**Hand-over after the visit: heated orbital shaker for microplates**

The customer builds pipetting robots. Users carry plates to a bench shaker by hand and want that step on the deck. They need a module that holds one microplate, shakes it in a small circle and heats it, all under software. Volume: 1,000 a year. It is a premium instrument; reliability comes before cost.

**Fits**
- Deck slot for the SBS footprint, 127.76 x 85.48 mm, 0.5 to 1.5 mm oversize; walls 4.5 mm high. No deck holes; users have a T10 driver.
- SBS plates, same footprint ±0.25 mm, flange from 2.41 mm high, filled mass up to 80 g.
- Thermal adapters (ours, sold apart): about 45 g, flat underside, one central M3 screw. They raise the plate up to 4 mm.
- 36 V supply with four-pin power DIN plug; USB-B cable.

**Targets**
- Orbit 2 mm across, 300 to 2,500 rpm.
- 37 to 85 °C, rising 8 °C a minute; no active cooling.
- At most 150 W.
- Within 185 x 105 x 95 mm, moving parts included. It may overhang the slot, mostly at the cable end.
- At most 1.6 kg.
- After each run, wells within 0.8 mm of one taught place. Software accepts a fixed offset up to 5 mm.
- Plate stays held if power fails; freed by hand with under 50 N.
- Middle 100 mm of the plate's long sides free for a gripper.
- Survives small spills and wiping with 70% ethanol, isopropanol or dilute bleach.

We have mills, lathes, an assembly room and electronics test. Suppliers cover sheet metal, castings, extrusions, mouldings, printed parts, gears, springs, rubber, circuit boards and finishing.

The designer's answer:

**What shaking does to a 1.6 kg box**

I design for 3,000 rpm and 95 °C, so that the customer's 2,500 rpm and 85 °C are not the edge. On a 1 mm radius, 3,000 rpm gives 314² x 0.001 = 99 m/s². An 80 g plate then pulls with 7.9 N. The whole moving mass, 305 g of platform plus 125 g of adapter and plate, pulls with 42 N. A module at the mass limit weighs only 15.7 N, so it must be balanced.

**A stack on one axis**

The motor can stand beside the platform's crank with a belt, or directly under it. The belt takes floor area that the control board needs and adds a wearing part. Direct drive costs height, so I take a flat NEMA 17 motor, 25 mm long. A common 48 mm one would take the 82 mm stack to about 105 mm, past the 95 mm limit.

The motor hangs under a 6 mm aluminium chassis on four 30 mm posts. The control board lies partly round the motor, with its sockets at the cable end. The platform moves above. The housing is 152 x 90 mm and overhangs its foot mainly at the sockets. The wells lie 3.4 mm off the slot's grid, or 4.1 mm when the anchors take up a 1.5 mm gap; the software's offset covers 5 mm.

**A circle without rotation**

An eccentric hub with 1.0 mm throw drives the carrier, and idler cranks of equal throw stop it from turning. One idler is not enough: when both throws lie along the line between the cranks, the idler can turn back the wrong way. Three idlers, spread round the hub, prevent that and hold the platform level. A wave spring presses the carrier up with 25 N to take out bearing end play; the motor allows 50 N of thrust.

The idler holes in chassis and carrier must agree. The chassis seats are therefore 0.2 mm oversize, and those bearings find their places in wet retaining compound while the crank is turned.

A brass counterweight gives 430 g mm opposite the crank. It sits about 15 mm below the load, so a couple of 42 N x 0.015 m = 0.63 N m remains. The module's weight resists only 13.7 N x 0.043 m = 0.59 N m across the foot, so it has to be locked into the slot. Two hardened stainless shoes, driven by captive T10 screws, move out 2 mm against the slot's walls.

**Springs hold, a motor releases**

A latch motor on the platform would add moving mass and more power wires that flex 50 times a second. I keep the motor on the chassis and let springs do the clamping, so a power cut changes nothing.

Two aluminium arms pivot on the carrier. Four springs of 25 N hold the far arm on its stop as the datum. Two press the near arm on the plate: about 27 N each x 2 x 9 mm / 20.5 mm = 24 N. On a 4 mm adapter the longer lever leaves 20 N, and with the standard's tallest flange, 7.62 mm, 16 N. The far springs give 4 x 25 x 9 = 900 N mm, more than clamp, plate and arm inertia together even there, (16 + 8 + 2) x 30.1 = 783 N mm.

To open, a cam draws two brass slides 4.7 mm inward, and their eyes pull fingers on the arms. The last 2 mm takes about 120 N at the far arm and 60 N at the near one. The cam's track falls 1.2 mm per radian there, so 180 N needs 0.21 N m at the cam, or 0.05 N m at the pinion through 60:14 teeth, before friction. The gearmotor gives 0.25 N m. When shut, the eyes nominally clear the orbiting fingers by at least 0.5 mm.

**One home place**

A magnet in the counterweight marks the crank's home angle, and a solenoid pin drops into a notch. The stronger far slide also pulls the platform toward the sockets, and home is the crank's dead centre in that direction. The open latch therefore holds the platform there without current.

**Heat upward, not downward**

A 13 ohm foil heater gives 36² / 13 = 100 W under a 3 mm aluminium plate. Plate and adapter take about 107 J/K, and a filled microplate at most 336 J/K if it were all water. At 8 °C a minute that is 59 W, which leaves 41 W for losses.

Four 5 mm aluminium posts, 4 mm long, would leak 3.3 W/K into the carrier. I use moulded PEEK tabs instead, with a silicone foam pad under the heater and a foam gasket round the rim. A thermal fuse in series with the heater stops a runaway.

**How the pieces are made at 1,000 a year**

- Housing: one extruded aluminium U, sawn and milled. The section carries the ribs for the cover screws; the foot is milled.
- Chassis, carrier, heater plate, arms: milled aluminium. The chassis and the carrier each have their idler seats bored in one set-up.
- Coat on the housing and on those four: black epoxy, electrocoated 0.02 mm thick and baked at about 180 °C, well above the hot plate. Bearing seats, close bores and threads are plugged meanwhile; bearings, screws, compound or grease cover them later.
- Covers, frame, clamp bars and light pipe: moulded polycarbonate, with draft on the deep walls. The port cover's light window needs a side core.
- Hub and idlers: turned stainless steel. Cam and pinion: hobbed and nitrided. Slides and counterweight: milled brass.
- Pad: die cut. Gasket: laser cut, because its webs are narrow.

Motors, solenoid, heater, sockets, bearings, posts and all screws but the anchors' are bought. The bought screws get locking patches against the vibration.

**Building it from two halves**

Anchors and control board go into the housing. The platform is built apart: bearings and idlers, frame, pad, gasket and hot plate, tabs, springs, arms, then bars. The chassis gets its motors, slides, cam, sensors and crank. The platform goes on, and the three lower bearings are bonded from below. With its harnesses plugged in, this shaker is lowered on its posts and screwed from underneath. The covers close the ends.

**Check against the brief**

- Slot: met; standard foot, 2 mm stroke for up to 1.5 mm of gap. The 5 mm foot clears the 4.5 mm walls. The anchors' hold at full speed is to be tested.
- Plates: met; the widest, 85.73 mm, fits between the 86 mm fingers, and the jaws overlap a 2.41 mm flange by 0.9 mm.
- Adapter, supply and cable: met; central M3 thread, four-pin power DIN and USB-B sockets.
- Orbit: met, 2.0 mm. Speed: motor rated 4,000 rpm; smooth running at 300 and 2,500 rpm to be tested.
- Temperature and 8 °C a minute: to be tested. Cooling is passive, as asked.
- Power: met, rated 130 W against 150 W; heater 100 W, motor 20 W, latch motor and solenoid 2 W each.
- Size: met. With the latch pulled fully open it spans up to 167 mm; the orbit sweeps 92 mm in width; height reaches 83 mm as the latch swings.
- Mass: met, about 1.4 kg.
- Well position: to be tested. The narrowest plate has 0.39 mm to each side between fingers 86 mm apart, and the arm 0.2 mm: about 0.6 mm, if the place is taught with the plate in the middle of this play.
- Plate held without power: met, about 16 N at worst against 8 N from the plate and about 2 N from the arm. By hand, the near arm takes up to 20 N and the far one 40 N: met.
- Gripper: met; only the last 5 mm at one end is covered.
- Spills and wiping: to be tested. Rims, gasket and chassis apron guard the inside, but the housing is not sealed. Dilute bleach pits bare aluminium and attacks anodising too, so the housing, the latch arms, the chassis, the carrier and the heater plate are coated with epoxy. The module must pass a wiping test with bleach and both alcohols, and the slides must not wear the coat through.
- Reliability: not shown. The heater's leads flex with every turn, so their life and the bearings' need an endurance run before release.
- Cost: not costed.

Weak spots: the module must not run fast unanchored. Without adapter and plate, 125 g mm of the counterweight is surplus, 12 N at 3,000 rpm. Loose on a bench, it could walk off the edge while hot, so the control board carries an accelerometer that stops the motor when the housing rocks or slides; its trip level has to be found by test. The latch sensors read the long slide, not the arms, so a jammed arm goes unseen. The plate could then be flung off with hot liquid, so each arm needs a sensor of its own, and the motor may start only when both arms have shut.

The need for arm sensors is missed: the model below has none. I have still to work out where a magnet fits in each arm, where a Hall sensor on the chassis can read it with the crank at home, and how the far sensor's wires pass the cam. Until then I hold back the release.

design.py (build123d, millimetres) builds the pieces and their assembly, and ends with product, the parts list, where each made piece names the folder of its shop programs. Its other words: bodies: what moves as one, the first standing still; joins: how the copies of a body hold; joints: a tree, each at 0 in the pose drawn; after: joints that move first; stops: copies that meet at the end of a range; loops: pins that close a linkage; couples: gears, screws, belts and cables; followers: pushed along until they touch; springs: their two ends; order: each copy with the way it comes from, and how far; show: about six seconds of the product at work; along: threaded on before the wire is fixed; pushed: stays until it is moved on; carries: the load of its use; yearly: how many are made in a year; spec: the ratings, loads, sizes and flows of such a product; harnesses: wires and cables with their ends, holds and runs, cut to length. Part 1 of 2:

FILE: design.py
"""Heated orbital microplate shaker module: 2 mm orbit, 3000 rpm, 95 C, sprung plate latch."""
from math import acos, cos, degrees, radians, sin, tan

from build123d import *


# Housing, an extruded U
LENGTH, WIDTH, HEIGHT, WALL, FLOOR = 152, 90, 52, 2.5, 7.5
LOW_WALL, LOW_WALL_TOP = 4.5, 15
FOOT_L, FOOT_W, FOOT_H, FOOT_R = 127.76, 85.48, 5, 4.5  # SBS plate footprint, into the deck slot
FOOT_INSET = (WIDTH - FOOT_W) / 2
FOOT_X = LENGTH / 2 - FOOT_INSET - FOOT_L / 2
RIB_Y, RIB_Z, RIB_D, RIB_LEFT = 37.5, 46, 7, 8  # ribs for the cover screws
RIM_Y, RIM_TOP = 39, HEIGHT + 0.5  # the raised rims under the platform's long sides shed drips outward
STOP_Y, STOP_W, STOP_H = 13, 8, 2  # rib on the floor that backs the covers' lower edges
SPOT_D, SPOT_Z = 10, 5  # seats of the posts

# Anchors; their x points out of the foot's face
SIDE_ANCHOR_X = 35
END_ANCHOR_Y, END_LUG_W, END_LUG_TOP = -15.5, 18, 16.5
SHOE_W, SHOE_Z, SHOE_TOP = 13, 0.7, 4
SHOE_L = 30  # its heel bears on the pocket's roof and spares the screw from bending
NUT_W, NUT_L, NUT_FRONT, NUT_TOP, ANCHOR_TRAVEL = 8, 5, -6.6, 15.5, 2
ANCHOR_SCREW_Z, HEAD_D, HEAD_H, HEAD_SUNK, SHANK_L = 11.5, 6, 2.2, 2, 13
GROOVE_D, GROOVE_W, GROOVE_AT = 2.3, 0.7, LOW_WALL - HEAD_SUNK + 0.3  # for a DIN 6799 clip
THREAD_AT = GROOVE_AT + GROOVE_W + 1  # a plain land backs the clip

# Covers and ports
COVER_T, COVER_GAP, DRAFT = 2.5, 0.4, 1
COVER_SCREWS, COVER_SEAT_D, COVER_SEAT = [(i * RIB_Y, RIB_Z) for i in (-1, 1)], 5.4, 1.4
HOOD_L, HOOD_T, HOOD_NOTCH_X, NOTCH_W = 23, 2.3, 11.5, 66
END_NOTCH_Z = 44.5
USB_Y, USB_W, USB_H, USB_L = 25, 12, 11, 16  # USB-B receptacle
DIN_Y, DIN_Z, DIN_D, DIN_HOLE = -30, 22, 13, 17  # four-pin power DIN
DIN_W, DIN_TOP, CRADLE_T, CRADLE_L, CRADLE_PLAY = 16, 7.5, 1.5, 15, 0.15  # the cover holds that socket against a pull on its cable
BUTTON_Y, BUTTON_Z, BUTTON_TRAVEL = 22, 35.5, 1.5
LIGHT_X, LIGHT_L, LIGHT_W, PIPE_FOOT = -69, 16, 4.4, 16.5

# Control board
BOARD_T, BOSS_D, BOSS_H = 1.6, 7, 5
BOARD_Z = FLOOR + BOSS_H
BOARD_TOP = BOARD_Z + BOARD_T
BOARD_X0, BOARD_X1, BOARD_W, BAY_X, BAY_W = -73, 0, 79, -16, 45
BOARD_SCREWS = [(x, y) for x in (-69, -49, -20.5) for y in (STOP_Y, -17)]  # on bosses that are left of the floor's ribs
USB_LEGS, DIN_LEGS = [(-65.7, USB_Y + i * 6) for i in (-1, 1)], [(-69, DIN_Y + i * 7) for i in (-1, 1)]

# Drive; its plan is measured from the motor's axis. At home the cranks point to -x, at the dead centre to which the open latch pulls them
THROW, PLATFORM_X = 1, 6.5  # at home the wells lie FOOT_X - PLATFORM_X off the deck slot's grid: the robot takes this as the module's offset
AXIS_X = PLATFORM_X + THROW
POST_H = 30
CHASSIS_L, CHASSIS_W, CHASSIS_T, CHASSIS_Z = 114, 77, 6, SPOT_Z + POST_H
CHASSIS_TOP = CHASSIS_Z + CHASSIS_T
POSTS = [(i * 52.5, j * 33) for i in (-1, 1) for j in (-1, 1)]
APRON_X, APRON_W, WELL, WELL_FLOOR = -74, 67, (-72.8, -55.8, -32.3, 14.8), 1.2  # roofs the board under the hood's notch, and catches drips
SWITCH_BAY, BAY_H, FINGER_NOTCH = (-80, -60, BUTTON_Y - 6, BUTTON_Y + 6), 5, (55.5, 63, -5, 5)
MOTOR_W, MOTOR_H, PILOT_D, SHAFT_D, SHAFT_L, SHAFT_FLAT = 42, 25, 22, 5, 17.5, 2  # NEMA 17 face
MOTOR_SCREWS = [(i * 15.5, j * 15.5) for i in (-1, 1) for j in (-1, 1)]
IDLERS = [(-44, -26), (44, -26), (0, 29.5)]
IDLER_BEARING, CRANK_BEARING, BEARING_H = (6, 8.2, 13), (8, 10.6, 16), 5  # 686 and 688: bore, inner ring, outside
SEAT_PLAY = 0.02  # for retaining compound
SEAT_FLOAT = 0.2  # the chassis's bearings go in last, and find their place in wet compound while the crank is turned by hand
JOURNAL_D, CRANK_D = IDLER_BEARING[0] - 0.01, CRANK_BEARING[0] - 0.015
CARRIER_Z = 55
LOWER_BEARING_TOP, UPPER_BEARING_Z = CHASSIS_Z + BEARING_H, CARRIER_Z + 1
IDLER_D, IDLER_H, COLLAR_D, COLLAR_H, JOURNAL_L = 11, UPPER_BEARING_Z - LOWER_BEARING_TOP, 8, 2, 4.8
IDLER_THREAD, IDLER_PILOT, IDLER_FLATS, FLATS_H = 7, 9, 9, 5
WAVE_H = 1.5  # a wave spring lifts the carrier with 25 N against the idlers, and so takes up the end play of all seven bearings
HUB_Z, HUB_D, FLANGE_D, FLANGE_H, CRANK_L = CHASSIS_TOP + 1, 13, 24, 2.5, BEARING_H + WAVE_H
HUB_H, HUB_PLAY, SET_SCREW_Z = CARRIER_Z - WAVE_H - HUB_Z, 0.05, 7.5
HUB_BORE_L = CHASSIS_Z + SHAFT_L - HUB_Z  # the hub seats on the shaft's end
WEIGHT_Z, WEIGHT_R, WEIGHT_DISC, WEIGHT_H = HUB_Z + FLANGE_H, 22, 2.5, 9.2
HOME_ANGLE, HOME_NOTCH_W, HOME_NOTCH_R, HOME_MAGNET = 145, 3.3, 18.4, (-17, 0)
HOME_RAMP_R = 21  # the home pin slides down this flat, the notch's high flank stops the creeping rotor against it, and it drops in
SOLENOID_R, SOLENOID_L, SOLENOID_W, SOLENOID_H, PIN_TIP_R, PIN_TRAVEL = 25, 20, 11, 10, 22.7, 3
SOLENOID_SCREWS_R = (31, 41)
LEAD_HOLE, LEAD_HOLE_D, LOOP_AT, LOOP_WINDOW = (-47, 14.5), 10, (41.5, 26), (16, 13)
TIE_SLOT, CHASSIS_TIE_SLOTS, CARRIER_TIE_SLOT = (7, 3.4), [(25, 22.3), (25, 29.7)], (28, 35.5)  # for the heater lead's cable ties
LEAD_R, CARRIER_TIE_Y, TIE_BAR_H = 2.1, 31, 4

# Latch drive
CAM_X, CAM_T, CAM_Z, CAM_SHUT, CAM_OPEN, CAM_TURN, TRACK_H = 38, 4, CHASSIS_TOP + 0.05, 10.8, 6.1, 150, 3.3
# Radius and angle: steep while the slides run free, flat under load, and a dwell at each end, where the springs can't turn the cam
CAM_TRACK = [(CAM_SHUT, 0), (CAM_SHUT, 6), (8.3, 36), (CAM_OPEN, CAM_TURN - 7), (CAM_OPEN, CAM_TURN)]
ROLLER_D, ROLLER_H, ROLLER_PIN_D, ROLLER_PIN_L, ROLLER_PLAY, PIN_PRESS = 5, 3.4, 2.5, 6, 0.03, 0.02
STUD = (4, 6, 5.5, 4.2, 8.5, 2.4)  # DIN 923 M4 x 4: thread, shoulder and head, each across and long
STUD_D = STUD[2]
MODULE, CAM_TEETH, PINION_TEETH, SHIFT, BACKLASH, PINION_ANGLE, PINION_T = 0.5, 60, 14, 0.3, 0.05, -114, 3.2
GEARMOTOR_SCREW_Y, GEARMOTOR_SHAFT_D, GEARMOTOR_FLAT = 4.5, 3, 1  # N20 face
PINION_SEAT_D, PINION_NECK_L, PINION_PLAY = 4.5, 4.2, 0.05  # the pinion's neck runs in the chassis, and spares the gearmotor's bush
SLIDE_W, SLIDE_T, SLIDE_RIM, CHANNEL_W, CHANNEL_H, BRIDGE = 15, 2.8, 2.5, 15.4, 3, 6.8
SLIDE_Z, STROKE = CHASSIS_TOP - CHANNEL_H, CAM_SHUT - CAM_OPEN
EYE_X0, EYE_W, EYE_R, SHAFT_SLOT = 53.5, 9.6, 1.5, (-8, 4, -3.5, 3.5)
FAR_EYE, NEAR_EYE = 63, 65.1  # shut, the far eye clears the orbit by 0.5; opening, it meets its finger first
KEEPERS = [(54, i * 9.7) for i in (-1, 1)]  # washers that keep the short slide in its channel
SENSOR_X0, SENSOR_X1, SENSOR_Y0, SENSOR_Y1 = -53, -13.5, -18.5, 8.5
SENSOR_SCREWS, SENSOR_PLUG, PLUG_WINDOW = [(-49.5, -13), (-25.5, -13)], (-37.5, -13.5), (15, 7.5)
SLIDE_MAGNET, SENSOR_LEAD = (-40, 0), 1.5  # linear Hall sensors read the slide's place: 15 mT a mm at each end
SHUT_SENSOR, OPEN_SENSOR = (SLIDE_MAGNET[0] - SENSOR_LEAD, 0), (SLIDE_MAGNET[0] + STROKE + SENSOR_LEAD, 0)

# Platform; its plan is measured from its middle
CARRIER_L, CARRIER_W, CARRIER_T = 133, 85, 6
CARRIER_TOP = CARRIER_Z + CARRIER_T
WINDOWS = [(-31.5, 13, 37, 36), (31.5, 13, 37, 36), (0, -24, 60, 20)]
FRAME_L, FRAME_W, FRAME_H, FRAME_R, FRAME_T = 137.5, 90, 11.5, 4, 2
PLATE_L, PLATE_W, PLATE_T, PLATE_R, PLATE_Z, LEDGE = 118, 77, 3, 4, 65, 4
TABS = [(i * 37, j * PLATE_W / 2) for i in (-1, 1) for j in (-1, 1)]
TAB_D, TAB_H, TAB_SEAT = 8.5, 1.3, 1.7
TAB_NECK_D, TAB_FLAT, TAB_STEM_D, TAB_THREAD, TAB_SOCKET = 7, 3, 5, 6.5, 1.8  # the flat keeps a tab from turning
TAB_STEM_L = PLATE_Z + TAB_SEAT - CARRIER_TOP + TAB_SOCKET  # the stem is screwed down on the carrier; the gasket presses the plate up to the head
GASKET_T, GASKET_LOBE_D = 3, 8  # squeezed to 2
INSERT_D, INSERT_FLANGE_D, INSERT_FLANGE_H, INSERT_MOUTH_D, INSERT_PRESS = 9, 12, 4, 5, 0.08
INSERT_THREAD, INSERT_PILOT = 5.2, 6  # blind
HEATER_L, HEATER_W, HEATER_T, PAD_T, HEATER_LEADS = 106, 65, 0.3, 5, (16, 27)  # the pad is squeezed to 3.7
THERMISTORS, BEAD_D, BEAD_H = [(-25, 0), (25, 0)], 3, 1.8  # potted in the plate, where the foil has no heating track

# Latch arms, measured from the pivot, x outward
PIVOT_X, PIVOT_Z, ARM_OPEN = 65.5, 49.5, 14
PIVOT = (3, 4.5, 4, 6.1, 7, 1.8)  # DIN 923 M3 x 6
PIVOT_BORE, PIVOT_THREAD, PIVOT_PILOT = PIVOT[2] + 0.03, 5.5, 7
ARM_W, ARM_IN, ARM_OUT, ARM_FOOT, KNUCKLE_R = 44, CARRIER_L / 2 - PIVOT_X, 3.5, -3.5, 3
TEE_W, TEE_OUT, TEE_Z, TEE_H = 79, 5.5, 28.75, 3.5
TAIL_X, TAIL_TOP, FINGER_X0, FINGER_X1, FINGER_W, FINGER_END = -13.5, 2.3, -7.5, -4, 6, -12
SPRING_X, SPRING_Z, SPRING_YS, SPRING_SEAT_D, DRAIN_D = -9, 0, (15.5, 5.5), 7.6, 2
SPRING_D, SPRING_WIRE, SPRING_COILS, SPRING_L, SPRING_FREE = 7, 0.9, 5, 10.5, 15.5  # 25 N each
ARM_DROP = 7.5  # so far below its place an arm's tail passes under its free springs
LUG_Y, LUG_W, LUG_TOP = ARM_W / 2 + 0.2, 5.3, 54

# Clamp bars, measured from their seat on the arm. The corner bar's flat jaws are the datum of an SBS plate, 127.76 x 85.48, and its fingers
# take the long sides as an SBS nest of 86; the push bar shuts 0.8 further than the plate lets it, and clamps with 24 N
# The corner bar's jaws reach as low as the push bar's, 1.5 above the heater plate, to take a flange of 2.41
BAR_W, CORNER_BAR_W, BAR_TOP, BAR_BACK = 82.5, 90, 3.75, 4
PUSH_JAW_T, JAW_LEAN, CORNER_JAW_T, JAW_BEVEL, JAW_Y, JAW_FOOT = 3.8, 0.4, 2.6, 1.2, 32, -8.75
WEB_STEP, WEB_FOOT, BAR_SCREW_Y, BAR_SCREW_SEAT = 0.5, -3.25, 37, 1.1
BAR_THREAD, BAR_PILOT = 3.5, 4.1
NEST_W, CORNER_ROOT, CORNER_LAND, CORNER_L = 86, 1.1, 5.8, 7.5  # the root clears a corner of R1.6; beyond the land a finger flares

PITCH = {1.6: 0.35, 2: 0.4, 2.5: 0.45, 3: 0.5, 4: 0.7}
UP, CUT = (Align.CENTER, Align.CENTER, Align.MIN), Mode.SUBTRACT
SIDES = (-1, 1)


def polar(r, angle):
    return r * cos(radians(angle)), r * sin(radians(angle))


WEIGHT_SCREWS = [polar(9.2, 120), polar(9.2, 240)]
LIGHTENING, LIGHTENING_D = [polar(15.3, 180 + i * a) for a in (22, 58) for i in SIDES], 7  # 430 g mm: 305 g of platform, 125 of adapter and plate
ROLLERS = [(CAM_X + i * CAM_SHUT, 0) for i in SIDES]
PINION_X, PINION_Y = (c + v for c, v in zip((CAM_X, 0), polar(MODULE * (CAM_TEETH + PINION_TEETH) / 2, PINION_ANGLE)))
GEARMOTOR_SCREWS = [(PINION_X, PINION_Y + i * GEARMOTOR_SCREW_Y) for i in SIDES]
SOLENOID_SCREWS = [polar(r, HOME_ANGLE) for r in SOLENOID_SCREWS_R]
# Four springs hold the far arm on its stop as the microplate's datum; two press the near arm against the microplate
SPRINGS = [(i * (PIVOT_X + SPRING_X), j * y) for i, ys in ((-1, SPRING_YS[:1]), (1, SPRING_YS)) for y in ys for j in SIDES]
SPRING_SEATS = [(SPRING_X, j * y) for y in SPRING_YS for j in SIDES]
POST_SEATS = [(AXIS_X + x, y) for x, y in POSTS]
ANCHORS = [Location((SIDE_ANCHOR_X, -FOOT_W / 2, 0), (0, 0, -90)), Location((FOOT_X + FOOT_L / 2, END_ANCHOR_Y, 0))]
ANCHOR_SEAT = Location((FOOT_INSET - HEAD_SUNK, 0, ANCHOR_SCREW_Z), (0, 90, 0))
ALONG_X, ALONG_Y, FLIP = Rot(0, 90, 0), Rot(-90, 0, 0), Rot(180, 0, 0)


# Features that many pieces share

def rounds(points, d, z0, z1, mode=Mode.ADD):
    with Locations(*[(x, y, z0) for x, y in points]):
        Cylinder(d / 2, z1 - z0, align=UP, mode=mode)


def drafted(points, d, z0, z1, mode=Mode.ADD):
    """Rounds that are d across at z0 and narrow downward to z1."""
    with Locations(*[(x, y, z1) for x, y in points]):
        Cone(d / 2 - (z0 - z1) * tan(radians(DRAFT / 2)), d / 2, z0 - z1, align=UP, mode=mode)


def holes(points, d, z0, z1):
    rounds(points, d, z0, z1, CUT)


def countersinks(points, d, z, way=1):
    """Seats for ISO 10642 heads of thread d, in a face at z that looks up (1) or down (-1)."""
    with Locations(*[Location((x, y, z), (90 + 90 * way, 0, 0)) for x, y in points]):
        Cone(1.12 * d, d / 2, 0.62 * d, align=UP, mode=CUT)


def block(x0, x1, y0, y1, z0, z1, r=0, mode=Mode.ADD, taper=0):
    """A pad or pocket drawn at z0 and extruded to z1."""
    with BuildSketch(Plane.XY.offset(z0)) as plan:
        with Locations(((x0 + x1) / 2, (y0 + y1) / 2)):
            RectangleRounded(abs(x1 - x0), abs(y1 - y0), r) if r else Rectangle(abs(x1 - x0), abs(y1 - y0))
    with BuildPart() as body:
        extrude(plan.sketch, z1 - z0, taper=taper)
    add(body.part, mode=mode)


def pad(length, width, z0, z1, r=0, mode=Mode.ADD, taper=0, at=(0, 0)):
    block(at[0] - length / 2, at[0] + length / 2, at[1] - width / 2, at[1] + width / 2, z0, z1, r, mode, taper)


def mirrored(half):
    return half + [(-a, b) for a, b in reversed(half)]


def near(sketch, points):
    return [sketch.vertices().sort_by_distance((a, b, 0))[0] for a, b in points]


# Housing, covers and anchors

def housing_section():
    out, inner, low = WIDTH / 2, WIDTH / 2 - WALL, WIDTH / 2 - LOW_WALL
    with BuildSketch() as section:
        Polygon(*mirrored([(out, 0), (out, HEIGHT), (inner, HEIGHT), (inner, LOW_WALL_TOP + LOW_WALL - WALL),
                           (low, LOW_WALL_TOP), (low, FLOOR)][::-1])[::-1], align=None)
        fillet(near(section, mirrored([(out, HEIGHT)])), 0.6)
        with Locations(*[(i * (RIM_Y + inner) / 2, (RIB_Z + RIM_TOP) / 2) for i in SIDES]):
            Rectangle(inner - RIM_Y, RIM_TOP - RIB_Z)
        with Locations((RIB_Y, RIB_Z), (-RIB_Y, RIB_Z)):
            Circle(RIB_D / 2)
        with Locations(*[(i * (RIB_Y + inner) / 2, RIB_Z) for i in SIDES]):
            Rectangle(inner - RIB_Y, RIB_D)
        with Locations((END_ANCHOR_Y, (FLOOR + END_LUG_TOP) / 2)):
            Rectangle(END_LUG_W, END_LUG_TOP - FLOOR)
        with Locations((STOP_Y, FLOOR)):
            Rectangle(STOP_W, BOSS_H + 0.5, align=(Align.CENTER, Align.MIN))
    return section.sketch


def make_housing():
    end, inner, seat = LENGTH / 2, WIDTH / 2 - WALL, LENGTH / 2 - COVER_T
    with BuildPart() as housing:
        extrude(Plane.YZ * housing_section(), end, both=True)
        pad(LENGTH, WIDTH, 0, RIM_TOP, 1, Mode.INTERSECT)
        pad(LENGTH, WIDTH, 0, FOOT_H, mode=CUT)
        pad(FOOT_L, FOOT_W, 0, FOOT_H, FOOT_R, at=(FOOT_X, 0))
        pad(2 * (seat - RIB_LEFT), 2 * RIM_Y, RIB_Z - RIB_D / 2, HEIGHT, 5, CUT)
        block(-LENGTH, HOOD_L + 2 * COVER_GAP - end, -inner, inner, RIB_Z + RIB_D / 2, RIM_TOP, 1.6, CUT)
        pad(LENGTH, STOP_W, FLOOR + STOP_H, END_LUG_TOP, mode=CUT, at=(0, STOP_Y))
        for i in SIDES:
            block(i * seat, i * end, -inner, inner, RIB_Z - RIB_D / 2, RIM_TOP, mode=CUT)
            block(i * seat, i * end, STOP_Y - STOP_W / 2, STOP_Y + STOP_W / 2, FLOOR, FLOOR + STOP_H, mode=CUT)
        block(-end, end - LOW_WALL, END_ANCHOR_Y - END_LUG_W / 2, END_ANCHOR_Y + END_LUG_W / 2, FLOOR, END_LUG_TOP, mode=CUT)
        with Locations(ALONG_X):
            holes([(-RIB_Z, i * RIB_Y) for i in SIDES], 2.5, -end, end)
        holes(POST_SEATS, SPOT_D, SPOT_Z, FLOOR)
        holes(POST_SEATS, 4.5, 0, SPOT_Z)
        countersinks(POST_SEATS, 4, 0, -1)
        rounds(BOARD_SCREWS, BOSS_D, FLOOR, BOARD_Z)
        holes(BOARD_SCREWS, 3, 0, BOARD_Z)
        with Locations(*ANCHORS):
            block(-SHOE_L, 3, -SHOE_W / 2 - 0.15, SHOE_W / 2 + 0.15, 0, SHOE_TOP + 0.1, 1.7, CUT)
            block(NUT_FRONT - NUT_L - 0.3, NUT_FRONT + ANCHOR_TRAVEL, -NUT_W / 2 - 0.2, NUT_W / 2 + 0.2, 0, FLOOR, 1.7, CUT)
            with Locations(ANCHOR_SEAT):
                holes([(0, 0)], HEAD_D + 0.4, 0, HEAD_SUNK)
                holes([(0, 0)], 3.2, HEAD_SUNK - LOW_WALL, 0)
    return housing.part


def cover_outline():
    inner, low = WIDTH / 2 - WALL - COVER_GAP, WIDTH / 2 - LOW_WALL - COVER_GAP
    step = LOW_WALL_TOP + COVER_GAP / 2
    return mirrored([(low, FLOOR + COVER_GAP), (low, step), (inner, step + inner - low), (inner, HEIGHT)])


def light_window():
    with BuildSketch(Plane.XZ.offset(-HEIGHT)) as window:
        with Locations((0, -LENGTH / 2 - LIGHT_X)):
            SlotOverall(LIGHT_L + 0.1, LIGHT_W + 0.1)
    return window.sketch


def make_port_cover():
    """Outer face at z = 0, inside toward -z; x runs across the module and y up."""
    half = WIDTH / 2 - WALL - COVER_GAP
    with BuildPart() as cover:
        with BuildSketch():
            Polygon(*cover_outline(), align=None)
        extrude(amount=-COVER_T)
        fillet(cover.edges().filter_by(Axis.X).group_by(Axis.Y)[-1].sort_by(Axis.Z)[-1], 1.5)
        block(-half, half, HEIGHT - HOOD_T, HEIGHT, -COVER_T, -HOOD_L, taper=DRAFT / 2)
        pad(NOTCH_W, 10, -HOOD_L, -HOOD_NOTCH_X, mode=CUT, taper=DRAFT, at=(0, HEIGHT))
        extrude(light_window(), HOOD_T, mode=CUT)
        with Locations((-DIN_Y, 0)):  # cradle over the power socket, ledge under the board
            side, top, under = DIN_W / 2 + CRADLE_PLAY, DIN_Z + DIN_TOP + CRADLE_PLAY, BOARD_Z - CRADLE_PLAY
            block(-side - CRADLE_T, side + CRADLE_T, DIN_Z + 4, top + CRADLE_T, -COVER_T, -CRADLE_L, taper=DRAFT / 2)
            block(-side, side, DIN_Z, top, -COVER_T, -CRADLE_L, mode=CUT, taper=-DRAFT / 2)
            block(-side, side, under - CRADLE_T, under, -COVER_T, -2 * COVER_T, taper=DRAFT)
        pad(USB_W + 2.5, USB_H + 3, -COVER_T, 0, 0.5, CUT, at=(-USB_Y, BOARD_TOP + USB_H / 2))
        holes([(-DIN_Y, DIN_Z)], DIN_HOLE, -COVER_T, 0)
        holes([(-BUTTON_Y, BUTTON_Z)], 8.2, -COVER_T, 0)
        holes(COVER_SCREWS, 2.9, -COVER_T, 0)
        holes(COVER_SCREWS, COVER_SEAT_D, -COVER_SEAT, 0)
    return cover.part


def make_end_cover():
    with BuildPart() as cover:
        with BuildSketch() as outline:
            Polygon(*cover_outline(), align=None)
            with Locations((0, HEIGHT)):
                RectangleRounded(NOTCH_W, 2 * (HEIGHT - END_NOTCH_Z), 2, mode=CUT)
            with Locations((END_ANCHOR_Y, 0)):
                Rectangle(END_LUG_W + 2 * COVER_GAP, 2 * (END_LUG_TOP + COVER_GAP), mode=CUT)
            fillet(outline.vertices().group_by(Axis.Y)[-1], 1.5)
        extrude(amount=-COVER_T)
        pad(80, 23, -0.3, 0, 1, CUT, at=(0, 30))  # recess for the label
        holes(COVER_SCREWS, 2.9, -COVER_T, 0)
        holes(COVER_SCREWS, COVER_SEAT_D, -COVER_SEAT, 0)
    return cover.part


def make_light_pipe():
    with BuildPart() as pipe:
        with BuildSketch():
            SlotOverall(LIGHT_L, LIGHT_W, rotation=90)
        extrude(amount=HOOD_T - 0.1)
        pad(LIGHT_W + 3, LIGHT_L + 4, 0, -1.5, 1)  # glued under the hood
        pad(3.4, LIGHT_L - 3, -1.5, PIPE_FOOT + HOOD_T - HEIGHT, 1, taper=DRAFT)  # reaches down to the LEDs
    return pipe.part


def make_anchor():
    with BuildPart() as anchor:
        block(-SHOE_L, 0, -SHOE_W / 2, SHOE_W / 2, SHOE_Z, SHOE_TOP)
        fillet(anchor.edges().filter_by(Axis.Z).group_by(Axis.X)[0], 2)
        block(NUT_FRONT - NUT_L, NUT_FRONT, -NUT_W / 2, NUT_W / 2, SHOE_TOP, NUT_TOP, 1.8)
        with Locations(ANCHOR_SEAT):
            holes([(0, 0)], 3, -SHOE_L, 0)
    return anchor.part


def t10_socket():
    return [polar(1.4 if k % 4 < 2 else 1.08, 60 * (k // 4) + (-7, 7, 22, 38)[k % 4]) for k in range(24)]


def make_anchor_screw():
    with BuildPart() as screw:
        rounds([(0, 0)], HEAD_D, 0, HEAD_H)
        rounds([(0, 0)], 3, -SHANK_L, 0)
        chamfer(screw.edges().filter_by(GeomType.CIRCLE).group_by(Axis.Z)[0], 0.35)
        chamfer(screw.edges().filter_by(GeomType.CIRCLE).group_by(Axis.Z)[-1], 0.3)
        holes([(0, 0)], 3, -GROOVE_AT - GROOVE_W, -GROOVE_AT)
        rounds([(0, 0)], GROOVE_D, -GROOVE_AT - GROOVE_W, -GROOVE_AT)
        holes([(0, 0)], 2.1, 0.8, HEAD_H)
        with BuildSketch(Plane.XY.offset(HEAD_H)):
            Polygon(*t10_socket(), align=None)
        extrude(amount=-1.2, mode=CUT)
    return screw.part


# Drive

def make_chassis():
    outside = IDLER_BEARING[2]
    with BuildPart() as chassis:
        with BuildSketch() as outline:
            RectangleRounded(CHASSIS_L, CHASSIS_W, 3)
            with Locations((APRON_X / 2, 0)):
                RectangleRounded(-APRON_X, APRON_W, 3)
            fillet(near(outline, [(-CHASSIS_L / 2, i * APRON_W / 2) for i in SIDES]), 1.9)
        extrude(amount=CHASSIS_T)
        for start, end in ((-BRIDGE / 2, WELL[1] - 5), (BRIDGE / 2, CHASSIS_L)):
            block(CAM_X + start, end, -CHANNEL_W / 2, CHANNEL_W / 2, CHASSIS_T - CHANNEL_H, CHASSIS_T, 2.5, CUT)
        block(*WELL, WELL_FLOOR, CHASSIS_T, 2.5, CUT)
        block(*SWITCH_BAY, 0, BAY_H, 5, CUT)
        block(*FINGER_NOTCH, 0, CHASSIS_T, 2.5, CUT)
        holes([(0, 0)], PILOT_D + 0.05, 0, CHASSIS_T)
        holes(MOTOR_SCREWS, 3.4, 0, CHASSIS_T)
        countersinks(MOTOR_SCREWS, 3, CHASSIS_T)
        holes(IDLERS, outside + SEAT_FLOAT, 0, BEARING_H)
        holes(IDLERS, outside - 2.4, 0, CHASSIS_T)
        holes([*POSTS, (CAM_X, 0)], 4, 0, CHASSIS_T)
        holes(KEEPERS, 2.5, 0, CHASSIS_T)
        holes([(PINION_X, PINION_Y)], 4.03, 0, CHASSIS_T)
        holes([(PINION_X, PINION_Y)], PINION_SEAT_D, CHASSIS_T - PINION_NECK_L, CHASSIS_T)
        holes([(PINION_X, PINION_Y)], PINION_SEAT_D - 0.2, CHASSIS_T - PINION_NECK_L - 0.6, CHASSIS_T)
        holes(GEARMOTOR_SCREWS, 1.8, 0, CHASSIS_T)
        holes(GEARMOTOR_SCREWS, 3.4, CHASSIS_T - CHANNEL_H, CHASSIS_T)
        holes(SOLENOID_SCREWS, 2.4, 0, CHASSIS_T)
        countersinks(SOLENOID_SCREWS, 2, 0, -1)
        holes(SENSOR_SCREWS, 2, 0, CHASSIS_T)
        holes([LEAD_HOLE], LEAD_HOLE_D, 0, CHASSIS_T)
        pad(*PLUG_WINDOW, 0, CHASSIS_T, 2.5, CUT, at=SENSOR_PLUG)
        pad(*LOOP_WINDOW, 0, CHASSIS_T, 4, CUT, at=LOOP_AT)
        for at in CHASSIS_TIE_SLOTS:
            pad(*TIE_SLOT, 0, CHASSIS_T, 1.65, CUT, at=at)
    return chassis.part


def make_hub():
    with BuildPart() as hub:
        rounds([(0, 0)], FLANGE_D, 0, FLANGE_H)
        rounds([(0, 0)], HUB_D - HUB_PLAY, FLANGE_H, HUB_H)
        rounds([(-THROW, 0)], CRANK_D, HUB_H, HUB_H + CRANK_L)
        chamfer(hub.edges().group_by(Axis.Z)[-1], 0.3)
        holes([(0, 0)], SHAFT_D, 0, HUB_BORE_L - 0.5)
        holes([(0, 0)], SHAFT_D - 0.2, 0, HUB_BORE_L)
        holes(WEIGHT_SCREWS, 2.5, 0, FLANGE_H)
        with Locations(Pos(0, 0, SET_SCREW_Z) * ALONG_X):
            holes([(0, 0)], 3, -HUB_D, 0)
    return hub.part


def make_counterweight():
    with BuildPart() as weight:
        rounds([(0, 0)], 2 * WEIGHT_R, 0, WEIGHT_H)
        block(-WEIGHT_R, 0, -WEIGHT_R, WEIGHT_R, WEIGHT_DISC, WEIGHT_H, mode=CUT)
        holes([(0, 0)], HUB_D, 0, WEIGHT_H)
        holes(WEIGHT_SCREWS, 2.9, 0, WEIGHT_DISC)
        holes(LIGHTENING, LIGHTENING_D, 0, WEIGHT_DISC)
        holes([HOME_MAGNET], 3.1, 0, 2)
        with Locations(Rot(0, 0, HOME_ANGLE)):
            block(HOME_NOTCH_R, WEIGHT_R + 3, -HOME_NOTCH_W / 2, HOME_NOTCH_W / 2, 0, WEIGHT_DISC, 1.6, CUT)
            block(HOME_RAMP_R, WEIGHT_R, -WEIGHT_R / 2, 0, 0, WEIGHT_DISC, mode=CUT)
    return weight.part


def make_idler_crank():
    with BuildPart() as crank:
        rounds([(0, 0)], IDLER_D, COLLAR_H, IDLER_H - COLLAR_H)
        for i in SIDES:  # for a spanner, while the screws are tightened
            block(-IDLER_D, IDLER_D, i * IDLER_FLATS / 2, i * IDLER_D, IDLER_H - COLLAR_H - FLATS_H, IDLER_H, mode=CUT)
        for end in (FLIP, Pos(-THROW, 0, IDLER_H)):
            with Locations(end):
                rounds([(0, 0)], COLLAR_D, -COLLAR_H, 0)
                rounds([(0, 0)], JOURNAL_D, 0, JOURNAL_L)
        for level in (0, -1):
            chamfer(crank.edges().group_by(Axis.Z)[level], 0.3)
        with Locations(FLIP, Pos(-THROW, 0, IDLER_H)):
            holes([(0, 0)], 4, JOURNAL_L - IDLER_THREAD, JOURNAL_L)
            holes([(0, 0)], 3.3, JOURNAL_L - IDLER_PILOT, JOURNAL_L)
    return crank.part


def gear_outline(teeth, shift):
    """Involute teeth of 20 degrees, one of them on +x; each flank is an arc."""
    pitch = MODULE * teeth / 2
    base, root, tip = pitch * cos(radians(20)), pitch + MODULE * (shift - 1.25), pitch + MODULE * (shift + 1)

    def flank(r, side):
        pressure = acos(min(1, base / r))
        half = degrees((MODULE * (radians(90) + 2 * shift * tan(radians(20))) - BACKLASH) / (2 * pitch) + 0.0149 - tan(pressure) + pressure)
        return polar(r, side * half)

    with BuildSketch(mode=Mode.PRIVATE) as tooth:
        with BuildLine():
            for i in SIDES:
                ThreePointArc(flank(root, i), flank((root + tip) / 2, i), flank(tip, i))
            Line(flank(tip, -1), flank(tip, 1))
            Polyline(flank(root, -1), (root - MODULE, 0), flank(root, 1))
        make_face()
    with BuildSketch(mode=Mode.PRIVATE) as gear:
        Circle(root + 0.02)
        with PolarLocations(0, teeth):
            add(tooth.sketch)
    return gear.sketch


def make_cam():
    outline = gear_outline(CAM_TEETH, -SHIFT)
    with BuildPart() as cam:
        extrude(outline, CAM_T)
        with BuildSketch():  # the tracks open downward, and so keep their rollers and grease
            for start in (0, 180):
                for (r0, a0), (r1, a1) in zip(CAM_TRACK, CAM_TRACK[1:]):
                    with BuildLine(mode=Mode.PRIVATE) as track:
                        ThreePointArc(*[polar(r0 + (r1 - r0) * k, start - a0 - (a1 - a0) * k) for k in (0, 0.5, 1)])
                    SlotArc(track.edge(), ROLLER_D + 0.1)
        extrude(amount=TRACK_H, mode=CUT)
        holes([(0, 0)], STUD_D + 0.03, 0, CAM_T)
    return cam.part


def make_cam_roller():
    return make_ring(ROLLER_PIN_D + ROLLER_PLAY, ROLLER_D, ROLLER_H)


def d_bore():
    with BuildSketch(mode=Mode.PRIVATE) as bore:
        Circle(GEARMOTOR_SHAFT_D / 2 + SEAT_PLAY)
        with Locations((0, GEARMOTOR_FLAT + SEAT_PLAY + 1)):
            Rectangle(GEARMOTOR_SHAFT_D, 2, mode=CUT)
    return bore.sketch


def make_pinion():
    outline, bore = gear_outline(PINION_TEETH, SHIFT), d_bore()
    with BuildPart() as pinion:
        extrude(outline, PINION_T)
        rounds([(0, 0)], PINION_SEAT_D - PINION_PLAY, -PINION_NECK_L, 0)
        extrude(bore, PINION_NECK_L, both=True, mode=CUT)
    return pinion.part


def slide(way, eye, roller):
    """Draws an arm's finger inward by the rounded edge of its eye; way says to which end it reaches."""
    with BuildPart() as strip:
        block(roller[0] - way * SLIDE_RIM, way * (eye + SLIDE_RIM), -SLIDE_W / 2, SLIDE_W / 2, 0, SLIDE_T, 2.5)
        block(way * EYE_X0, way * eye, -EYE_W / 2, EYE_W / 2, 0, SLIDE_T, 1.7, CUT)
        fillet(strip.faces().sort_by(Axis.Z)[-1].inner_wires()[0].edges(), EYE_R)
        holes([roller], ROLLER_PIN_D - PIN_PRESS, 0, SLIDE_T)
    return strip.part


def make_short_slide():
    return slide(1, FAR_EYE, ROLLERS[1])


def make_long_slide():
    with BuildPart() as piece:
        add(slide(-1, NEAR_EYE, ROLLERS[0]))
        block(*SHAFT_SLOT, 0, SLIDE_T, 3, CUT)  # passes round the motor's shaft
        holes([SLIDE_MAGNET], 3.1, SLIDE_T - 2.1, SLIDE_T)
    return piece.part


# Platform

def make_carrier():
    with BuildPart() as carrier:
        pad(CARRIER_L, CARRIER_W, 0, CARRIER_T, 3)
        for i in SIDES:
            for j in SIDES:
                y0, y1, foot = j * LUG_Y, j * (LUG_Y + LUG_W), PIVOT_Z + ARM_FOOT - CARRIER_Z
                block(i * (PIVOT_X - ARM_OUT), i * CARRIER_L / 2, y0, y1, foot, 0)
                block(i * PIVOT_X, i * (PIVOT_X + ARM_OUT), y0, y1, foot, LUG_TOP - CARRIER_Z)
        with Locations(Pos(0, 0, PIVOT_Z - CARRIER_Z) * ALONG_Y):
            holes([(i * PIVOT_X, 0) for i in SIDES], PIVOT_BORE, -CARRIER_W, CARRIER_W)
        for points, (_, _, outside), z in ((IDLERS, IDLER_BEARING, UPPER_BEARING_Z - CARRIER_Z), ([(0, 0)], CRANK_BEARING, 0)):
            holes(points, outside + SEAT_PLAY, z, z + BEARING_H)
            holes(points, outside - 2.4, 0, CARRIER_T)
        holes(SPRINGS, SPRING_SEAT_D, 0, PIVOT_Z + SPRING_Z + SPRING_L - CARRIER_Z)
        holes(TABS, 2.9, 0, CARRIER_T)
        holes(TABS, TAB_STEM_D + 0.1, CARRIER_T - TAB_SOCKET, CARRIER_T)
        for x, y, length, width in WINDOWS:
            pad(length, width, 0, CARRIER_T, 5, CUT, at=(x, y))
        pad(*TIE_SLOT, 0, CARRIER_T, 1.65, CUT, at=CARRIER_TIE_SLOT)
        pad(TIE_SLOT[0], 12, TIE_BAR_H, CARRIER_T, 1.65, CUT, at=(CARRIER_TIE_SLOT[0], CARRIER_TIE_Y))  # the tie lies here before the frame goes on
    return carrier.part


def frame_notches():
    with BuildPart() as notches:
        for i in SIDES:
            pad(12, ARM_W + 3, FRAME_H, 0, taper=DRAFT, at=(i * (PIVOT_X + 6), 0))
    return notches.part


def make_platform_frame():
    feet, seat, deck = CARRIER_T, CARRIER_T + FRAME_T, FRAME_H - FRAME_T
    with BuildPart() as frame:
        pad(FRAME_L, FRAME_W, 0, FRAME_H, FRAME_R, taper=DRAFT)
        fillet(frame.edges().group_by(Axis.Z)[-1], 0.8)
        pad(FRAME_L - 2 * FRAME_T, FRAME_W - 2 * FRAME_T, 0, deck, FRAME_R - FRAME_T, CUT, DRAFT)
        pad(PLATE_L + 4.4, PLATE_W + 4.4, deck, feet, PLATE_R + 2.2, taper=DRAFT)  # the gasket's ledge lies on the carrier
        drafted(TABS, GASKET_LOBE_D + 2.7, deck, feet)
        for i in SIDES:
            for j in SIDES:
                pad(7, 1.5, deck, feet, taper=DRAFT, at=(i * (CARRIER_L / 2 - 3), j * 30))
        pad(PLATE_L + 0.8, PLATE_W + 0.8, FRAME_H, seat, PLATE_R + 0.4, CUT, DRAFT)
        drafted(TABS, GASKET_LOBE_D + 0.3, FRAME_H, seat, CUT)
        pad(PLATE_L - 2 * LEDGE, PLATE_W - 2 * LEDGE, feet, seat, 3, CUT)
        holes(TABS, TAB_STEM_D + 0.2, 0, FRAME_H)
        add(frame_notches(), mode=CUT)
    return frame.part


def make_plate_gasket():  # seals the heater plate's rim and the tabs' stems
    with BuildPart() as gasket:
        pad(PLATE_L + 0.4, PLATE_W + 0.4, 0, GASKET_T, PLATE_R + 0.2)
        rounds(TABS, GASKET_LOBE_D, 0, GASKET_T)
        pad(PLATE_L - 2 * LEDGE, PLATE_W - 2 * LEDGE, 0, GASKET_T, 3, CUT)
        holes(TABS, TAB_STEM_D - 0.4, 0, GASKET_T)
    return gasket.part


def make_heater_plate():
    with BuildPart() as plate:
        pad(PLATE_L, PLATE_W, 0, PLATE_T, PLATE_R)
        for at in TABS:
            pad(TAB_NECK_D + 0.2, 2 * TAB_FLAT + 0.2, 0, PLATE_T, 1.6, CUT, at=at)
        holes(TABS, TAB_D + 0.4, TAB_SEAT, PLATE_T)
        holes([(0, 0)], INSERT_D, 0, PLATE_T)
        holes(THERMISTORS, BEAD_D + 0.1, 0, BEAD_H + 0.1)
    return plate.part


def make_thread_insert():
    with BuildPart() as insert:
        rounds([(0, 0)], INSERT_D + INSERT_PRESS, 0, PLATE_T - 0.1)  # knurled
        chamfer(insert.edges().group_by(Axis.Z)[-1], 0.3)
        rounds([(0, 0)], INSERT_FLANGE_D, -INSERT_FLANGE_H, 0)
        with Locations(Pos(0, 0, PLATE_T - 0.1) * FLIP):
            holes([(0, 0)], 3, 0, INSERT_THREAD)  # M3, for the thermal adapter's screw
            holes([(0, 0)], 2.5, 0, INSERT_PILOT)
            Cone(INSERT_MOUTH_D / 2, 1.5, 1, align=UP, mode=CUT)
    return insert.part


def make_plate_tab():
    with BuildPart() as tab:
        rounds([(0, 0)], TAB_D, 0, TAB_H)
        chamfer(tab.edges().group_by(Axis.Z)[-1], 0.3)
        rounds([(0, 0)], TAB_NECK_D, -TAB_SEAT, 0)
        block(-TAB_D, TAB_D, TAB_FLAT, TAB_D, -TAB_SEAT, 0, mode=CUT)
        drafted([(0, 0)], TAB_STEM_D, -TAB_SEAT, -TAB_STEM_L)
        holes([(0, 0)], 2.5, -TAB_STEM_L, TAB_THREAD - TAB_STEM_L)
        holes([(0, 0)], 2.05, -TAB_STEM_L, TAB_THREAD + 0.7 - TAB_STEM_L)
        holes([(0, -2.8)], 1.2, TAB_H - 0.5, TAB_H)  # faces outward
    return tab.part


def make_insulating_pad():
    with BuildPart() as mat:
        pad(PLATE_L - 2 * LEDGE - 1, PLATE_W - 2 * LEDGE - 1, 0, PAD_T, 3)
        block(-7, 34, 16, PLATE_W, 0, PAD_T, 2, CUT)  # room for the cut-out, the leads and an idler's screw
        for x, y in IDLERS[:2]:
            block(x - 5, x + 5, -PLATE_W, y + 5, 0, PAD_T, 2, CUT)
        holes([(0, 0)], INSERT_FLANGE_D + 2, 0, PAD_T)
    return mat.part


def make_latch_arm():
    tee0, tee1, half = TEE_Z - TEE_H / 2, TEE_Z + TEE_H / 2, ARM_W / 2
    with BuildPart() as arm:
        with BuildSketch(Plane.XZ) as section:
            Polygon((ARM_OUT, ARM_FOOT), (ARM_OUT, tee0), (TEE_OUT, tee0), (TEE_OUT, tee1), (ARM_IN, tee1), (ARM_IN, TAIL_TOP),
                    (TAIL_X, TAIL_TOP), (TAIL_X, ARM_FOOT), (FINGER_X0, ARM_FOOT), (FINGER_X0, FINGER_END),
                    (FINGER_X1, FINGER_END), (FINGER_X1, ARM_FOOT), align=None)
            fillet(near(section, [(ARM_OUT, ARM_FOOT)]), KNUCKLE_R)
        extrude(amount=TEE_W / 2, both=True)
        with BuildSketch(Plane.YZ) as front:
            Polygon(*mirrored([(FINGER_W / 2, FINGER_END), (FINGER_W / 2, ARM_FOOT), (half, ARM_FOOT), (half, tee0 - 2.5),
                               (half + 11, tee0), (TEE_W / 2, tee0), (TEE_W / 2, tee1)]), align=None)
            fillet(near(front, mirrored([(FINGER_W / 2, ARM_FOOT), (half, tee0 - 2.5)])), 2.5)
            fillet(near(front, mirrored([(TEE_W / 2, tee0), (TEE_W / 2, tee1)])), 0.8)
        extrude(amount=-TAIL_X, both=True, mode=Mode.INTERSECT)
        holes(SPRING_SEATS, SPRING_SEAT_D, SPRING_Z, TAIL_TOP)
        holes(SPRING_SEATS, DRAIN_D, ARM_FOOT, SPRING_Z)
        with Locations(ALONG_Y, ALONG_Y * FLIP):
            for d, depth in ((3, PIVOT_THREAD), (2.5, PIVOT_PILOT)):
                holes([(0, 0)], d, half - depth, half)
        with Locations(ALONG_X):
            for d, depth in ((2, BAR_THREAD), (1.6, BAR_PILOT)):
                holes([(-TEE_Z, i * BAR_SCREW_Y) for i in SIDES], d, 0, ARM_IN + depth)
    return arm.part


def clamp_bar(width, jaw, bevel):
    """Seat on the arm at z = 0, jaws toward +z; x runs along the bar and y up."""
    half, tee, web = width / 2, TEE_W / 2 + 0.2, jaw - WEB_STEP
    with BuildPart() as bar:
        block(-half, half, JAW_FOOT, BAR_TOP, 0, -BAR_BACK, taper=DRAFT)
        block(-tee, tee, 2 * JAW_FOOT, TEE_H / 2, 0, -BAR_BACK, mode=CUT, taper=-DRAFT)
        with BuildSketch(Plane.YZ):
            Polygon((-1, -BAR_BACK), (JAW_FOOT - 1, -BAR_BACK), (JAW_FOOT - 1, -1), align=None)
        extrude(amount=half, both=True, mode=CUT)
        with BuildSketch(Plane.YZ):
            Polygon((WEB_FOOT, 0), (BAR_TOP, 0), (BAR_TOP - bevel, web), (WEB_FOOT + 0.1, web), align=None)
        extrude(amount=JAW_Y + 1, both=True)
        for i in SIDES:
            block(i * JAW_Y, i * half, JAW_FOOT, BAR_TOP, 0, jaw, taper=DRAFT)
        holes([(i * BAR_SCREW_Y, 0) for i in SIDES], 2.2, 0, jaw)
        holes([(i * BAR_SCREW_Y, 0) for i in SIDES], 4.4, BAR_SCREW_SEAT, jaw)
    return bar.part


def make_push_bar():
    with BuildPart() as bar:
        add(clamp_bar(BAR_W, PUSH_JAW_T, 0.1))
        with BuildSketch(Plane.YZ):  # the jaws lean in at the top, so that they don't lift the microplate
            Polygon((1, PUSH_JAW_T), (JAW_FOOT, PUSH_JAW_T), (JAW_FOOT, PUSH_JAW_T - JAW_LEAN), align=None)
        extrude(amount=BAR_W / 2, both=True, mode=CUT)
    return bar.part


def make_corner_bar():
    half, side, root = CORNER_BAR_W / 2, NEST_W / 2, NEST_W / 2 - CORNER_ROOT
    with BuildPart() as bar:
        add(clamp_bar(CORNER_BAR_W, CORNER_JAW_T, 2.2))
        for i in SIDES:
            block(i * (root - 1), i * half, JAW_FOOT, BAR_TOP, 0, CORNER_L, taper=DRAFT)
        with BuildSketch(Plane.XZ):
            Polygon(*mirrored([(root, CORNER_JAW_T), (side, CORNER_JAW_T + CORNER_ROOT), (side + 0.04, CORNER_LAND), (half - 0.7, CORNER_L)]), align=None)
            for i in SIDES:
                Polygon(*[(i * half, 0), (i * (half - 4), -BAR_BACK), (i * half, -BAR_BACK)][::i], align=None)
        extrude(amount=-JAW_FOOT, both=True, mode=CUT)
        with BuildSketch(Plane.YZ):
            Polygon((-1, CORNER_L), (JAW_FOOT, CORNER_L), (JAW_FOOT, CORNER_L - 1), align=None)
        extrude(amount=half, both=True, mode=CUT)
        with BuildSketch(Plane.YZ):
            Polygon((BAR_TOP - JAW_BEVEL, CORNER_JAW_T), (BAR_TOP, CORNER_JAW_T - JAW_BEVEL), (BAR_TOP, CORNER_JAW_T), align=None)
        extrude(amount=root - 0.5, both=True, mode=CUT)
    return bar.part


def make_latch_spring():
    with BuildPart() as spring:
        rounds([(0, 0)], SPRING_D, 0, SPRING_L)
        holes([(0, 0)], SPRING_D - 2 * SPRING_WIRE, 0, SPRING_L)
    return spring.part


# Boards

def make_control_board():
    with BuildPart() as board:
        with BuildSketch() as outline:
            with Locations(((BOARD_X0 + BOARD_X1) / 2, 0)):
                Rectangle(BOARD_X1 - BOARD_X0, BOARD_W)
            with Locations((BOARD_X1, 0)):
                Rectangle(2 * (BOARD_X1 - BAY_X), BAY_W, mode=CUT)
            with Locations(*[(x, y + 5 * y / abs(y)) for x, y in POST_SEATS[:2]]):
                Rectangle(11, 21, mode=CUT)
            fillet(outline.vertices(), 1.5)
        extrude(amount=BOARD_T)
        holes(BOARD_SCREWS, 3.2, 0, BOARD_T)
        holes(USB_LEGS, 2.3, 0, BOARD_T)
        holes(DIN_LEGS, 1.6, 0, BOARD_T)
    return board.part


def make_sensor_board():
    with BuildPart() as board:
        block(SENSOR_X0, SENSOR_X1, SENSOR_Y0, SENSOR_Y1, 0, BOARD_T, 1.5)
        holes(SENSOR_SCREWS, 2.2, 0, BOARD_T)
    return board.part


# Bought parts

def make_screw(standard, d, length):
    tip = 0.12 * d
    head = {"ISO4762": [(0.9 * d, 0), (0.9 * d, 0.9 * d), (0.82 * d, d), (0, d)],
            "ISO7380": [(0.95 * d, 0), (0.95 * d, 0.09 * d), (0.75 * d, 0.36 * d), (0.4 * d, 0.55 * d), (0, 0.55 * d)],
            "ISO7045": [(d, 0), (d, 0.36 * d), (0.6 * d, 0.8 * d), (0, 0.8 * d)],
            "ISO10642": [(1.12 * d, 0), (0, 0)], "ISO4026": [(0, 0)]}[standard]
    neck = -0.62 * d if standard == "ISO10642" else 0
    with BuildPart() as screw:
        with BuildSketch(Plane.XZ):
            Polygon((0, -length), (d / 2 - tip, -length), (d / 2, tip - length), (d / 2, neck), *head, align=None)
        revolve(axis=Axis.Z)
        with BuildSketch(Plane.XY.offset(head[-1][1])):
            if standard == "ISO7045":
                Rectangle(d, 0.25 * d)
                Rectangle(0.25 * d, d)
            else:
                RegularPolygon({"ISO4762": 0.4, "ISO4026": 0.25}.get(standard, 0.31) * d, 6, major_radius=False)
        extrude(amount=-0.42 * d, mode=CUT)
    return screw.part


def make_ring(bore, outside, height):
    with BuildPart() as ring:
        rounds([(0, 0)], outside, 0, height)
        if bore:
            holes([(0, 0)], bore, 0, height)
    return ring.part


def make_hexagon(flats, height):
    with BuildPart() as hexagon:
        with BuildSketch():
            RegularPolygon(flats / 2, 6, major_radius=False)
        extrude(amount=height)
    return hexagon.part


def make_post():
    with BuildPart() as post:
        add(make_hexagon(7, POST_H))
        rounds([(0, 0)], 4, POST_H, POST_H + 5.5)
        holes([(0, 0)], 4, 0, 8)
    return post.part


def make_shoulder_screw(d, thread_l, shoulder_d, shoulder_l, head_d, head_h):
    top = shoulder_l + head_h
    with BuildPart() as screw:
        rounds([(0, 0)], d, -thread_l, 0)
        rounds([(0, 0)], shoulder_d, 0, shoulder_l)
        rounds([(0, 0)], head_d, shoulder_l, top)
        pad(head_d, 0.3 * d, top - head_h / 2, top, mode=CUT)
    return screw.part


def make_button_nut():
    with BuildPart() as nut:
        add(make_hexagon(11, 2))
        holes([(0, 0)], 8, 0, 2)
    return nut.part


def make_e_clip():
    with BuildPart() as clip:
        add(make_ring(GROOVE_D, 6, 0.6))
        block(0, 3, -0.95, 0.95, 0, 0.6, mode=CUT)
    return clip.part


def make_motor():
    with BuildPart() as motor:
        pad(MOTOR_W, MOTOR_W, -MOTOR_H, 0)
        chamfer(motor.edges().filter_by(Axis.Z), 4)
        rounds([(0, 0)], PILOT_D, 0, 2)
        holes([(0, 0)], SHAFT_D + 0.1, -MOTOR_H + 2, 2)
        holes(MOTOR_SCREWS, 3, -5.5, 0)
    return motor.part


def make_d_shaft(d, z0, z1, flat, flat_from):
    with BuildPart() as shaft:
        rounds([(0, 0)], d, z0, z1)
        chamfer(shaft.edges().group_by(Axis.Z)[-1], 0.12 * d)
        block(-d, d, flat, d, flat_from, z1, mode=CUT)
    return shaft.part


def make_gearmotor():
    with BuildPart() as motor:
        rounds([(0, 0)], 12, -24, -9)
        pad(10, 12, -24, -9, mode=Mode.INTERSECT)
        pad(10, 12, -9, 0)
        rounds([(0, 0)], 4, 0, 0.7)
        holes([(0, 0)], 3.1, -6, 0.7)
        holes([(0, i * GEARMOTOR_SCREW_Y) for i in SIDES], 1.6, -3, 0)
        for i in SIDES:
            pad(0.4, 1.5, -25.5, -24, at=(i * 3, 3))
    return motor.part


def make_solenoid():
    with BuildPart() as solenoid:
        block(SOLENOID_R, SOLENOID_R + SOLENOID_L, -SOLENOID_W / 2, SOLENOID_W / 2, 0, SOLENOID_H)
        holes([(r, 0) for r in SOLENOID_SCREWS_R], 2, 0, 2.7)
        with Locations(Pos(0, 0, SOLENOID_H / 2) * ALONG_X):
            holes([(0, 0)], 3.1, SOLENOID_R, SOLENOID_R + SOLENOID_L)
    return solenoid.part


def make_home_pin():
    tail = SOLENOID_R + SOLENOID_L + PIN_TRAVEL
    with BuildPart() as pin:
        with Locations(Pos(0, 0, SOLENOID_H / 2) * ALONG_X):
            rounds([(0, 0)], 3, PIN_TIP_R, tail)
            rounds([(0, 0)], 5.5, tail, tail + 1)
    return pin.part

def make_heater():
    with BuildPart() as heater:
        pad(HEATER_L, HEATER_W, -HEATER_T, 0, 2)
        holes([(0, 0)], INSERT_FLANGE_D + 2, -HEATER_T, 0)
        pad(6, 9, -2.8, -HEATER_T, at=(HEATER_LEADS[0] - 3, HEATER_LEADS[1]))  # lead patch
        pad(8, 4, -2.6, -HEATER_T, at=(2, 20))  # thermal fuse
        rounds(THERMISTORS, BEAD_D, 0, BEAD_H)
    return heater.part


def make_usb_socket():
    """Mouth at z = 0, looking toward +z; y is up."""
    with BuildPart() as socket:
        pad(USB_W, USB_H, -USB_L, 0, 0.5)
        with BuildSketch():
            Polygon(*mirrored([(4.2, -3.9), (4.2, 2.4), (2.8, 3.9)]), align=None)
            Rectangle(5.6, 3.2, mode=CUT)
        extrude(amount=-9, mode=CUT)
    return socket.part


def make_power_socket():
    with BuildPart() as socket:
        block(-DIN_W / 2, DIN_W / 2, BOARD_TOP - DIN_Z, DIN_TOP, -19, -4.8)
        rounds([(0, 0)], DIN_D, -4.8, 0)
        holes([(0, 0)], DIN_D - 1.4, -9, 0)
        rounds([(0, 0)], DIN_D - 4, -9, -0.5)
        holes([(-2.4, 1.5), (2.4, 1.5), (-1.8, -2.1), (1.8, -2.1)], 1.7, -8, 0)
        pad(1.6, 3, -8, 0, mode=CUT, at=(0, 3.5))  # key
        pad(1.2, 2, -8, 0, mode=CUT)
    return socket.part


def make_power_switch():
    with BuildPart() as switch:
        rounds([(0, 0)], 10.5, 0, 1.2)
        rounds([(0, 0)], 8, -12, 0)
        holes([(0, 0)], 4.1, -5 - BUTTON_TRAVEL, 1.2)
        for i in SIDES:
            pad(0.4, 2, -15, -12, at=(i * 2, 0))
    return switch.part


def make_button():
    with BuildPart() as button:
        rounds([(0, 0)], 8.5, 1.2 + BUTTON_TRAVEL, 4.5)
        fillet(button.edges().group_by(Axis.Z)[-1], 0.5)
        rounds([(0, 0)], 4, -5, 3)
    return button.part


# Where things stand

DRIVE, PLATFORM = Pos(AXIS_X, 0, 0), Pos(PLATFORM_X, 0, 0)
PORT_FACE = Plane((-LENGTH / 2, 0, 0), x_dir=(0, -1, 0), z_dir=(-1, 0, 0)).location
END_FACE = Plane((LENGTH / 2, 0, 0), x_dir=(0, 1, 0), z_dir=(1, 0, 0)).location
ARMS = [PLATFORM * Rot(0, 0, turn) * Pos(PIVOT_X, 0, PIVOT_Z) for turn in (180, 0)]
BAR_SEAT = Plane((ARM_IN, 0, TEE_Z), x_dir=(0, -1, 0), z_dir=(-1, 0, 0)).location
BUTTON = PORT_FACE * Pos(-BUTTON_Y, BUTTON_Z, 0)
SOLENOID = DRIVE * Pos(0, 0, CHASSIS_TOP) * Rot(0, 0, HOME_ANGLE)
GEARMOTOR_FACE, IN_MESH = DRIVE * Pos(PINION_X, PINION_Y, CHASSIS_Z), Rot(0, 0, PINION_ANGLE + 180 / PINION_TEETH)


def on(base, points, z, turn=Rot()):
    return [base * Pos(x, y, z) * turn for x, y in points]
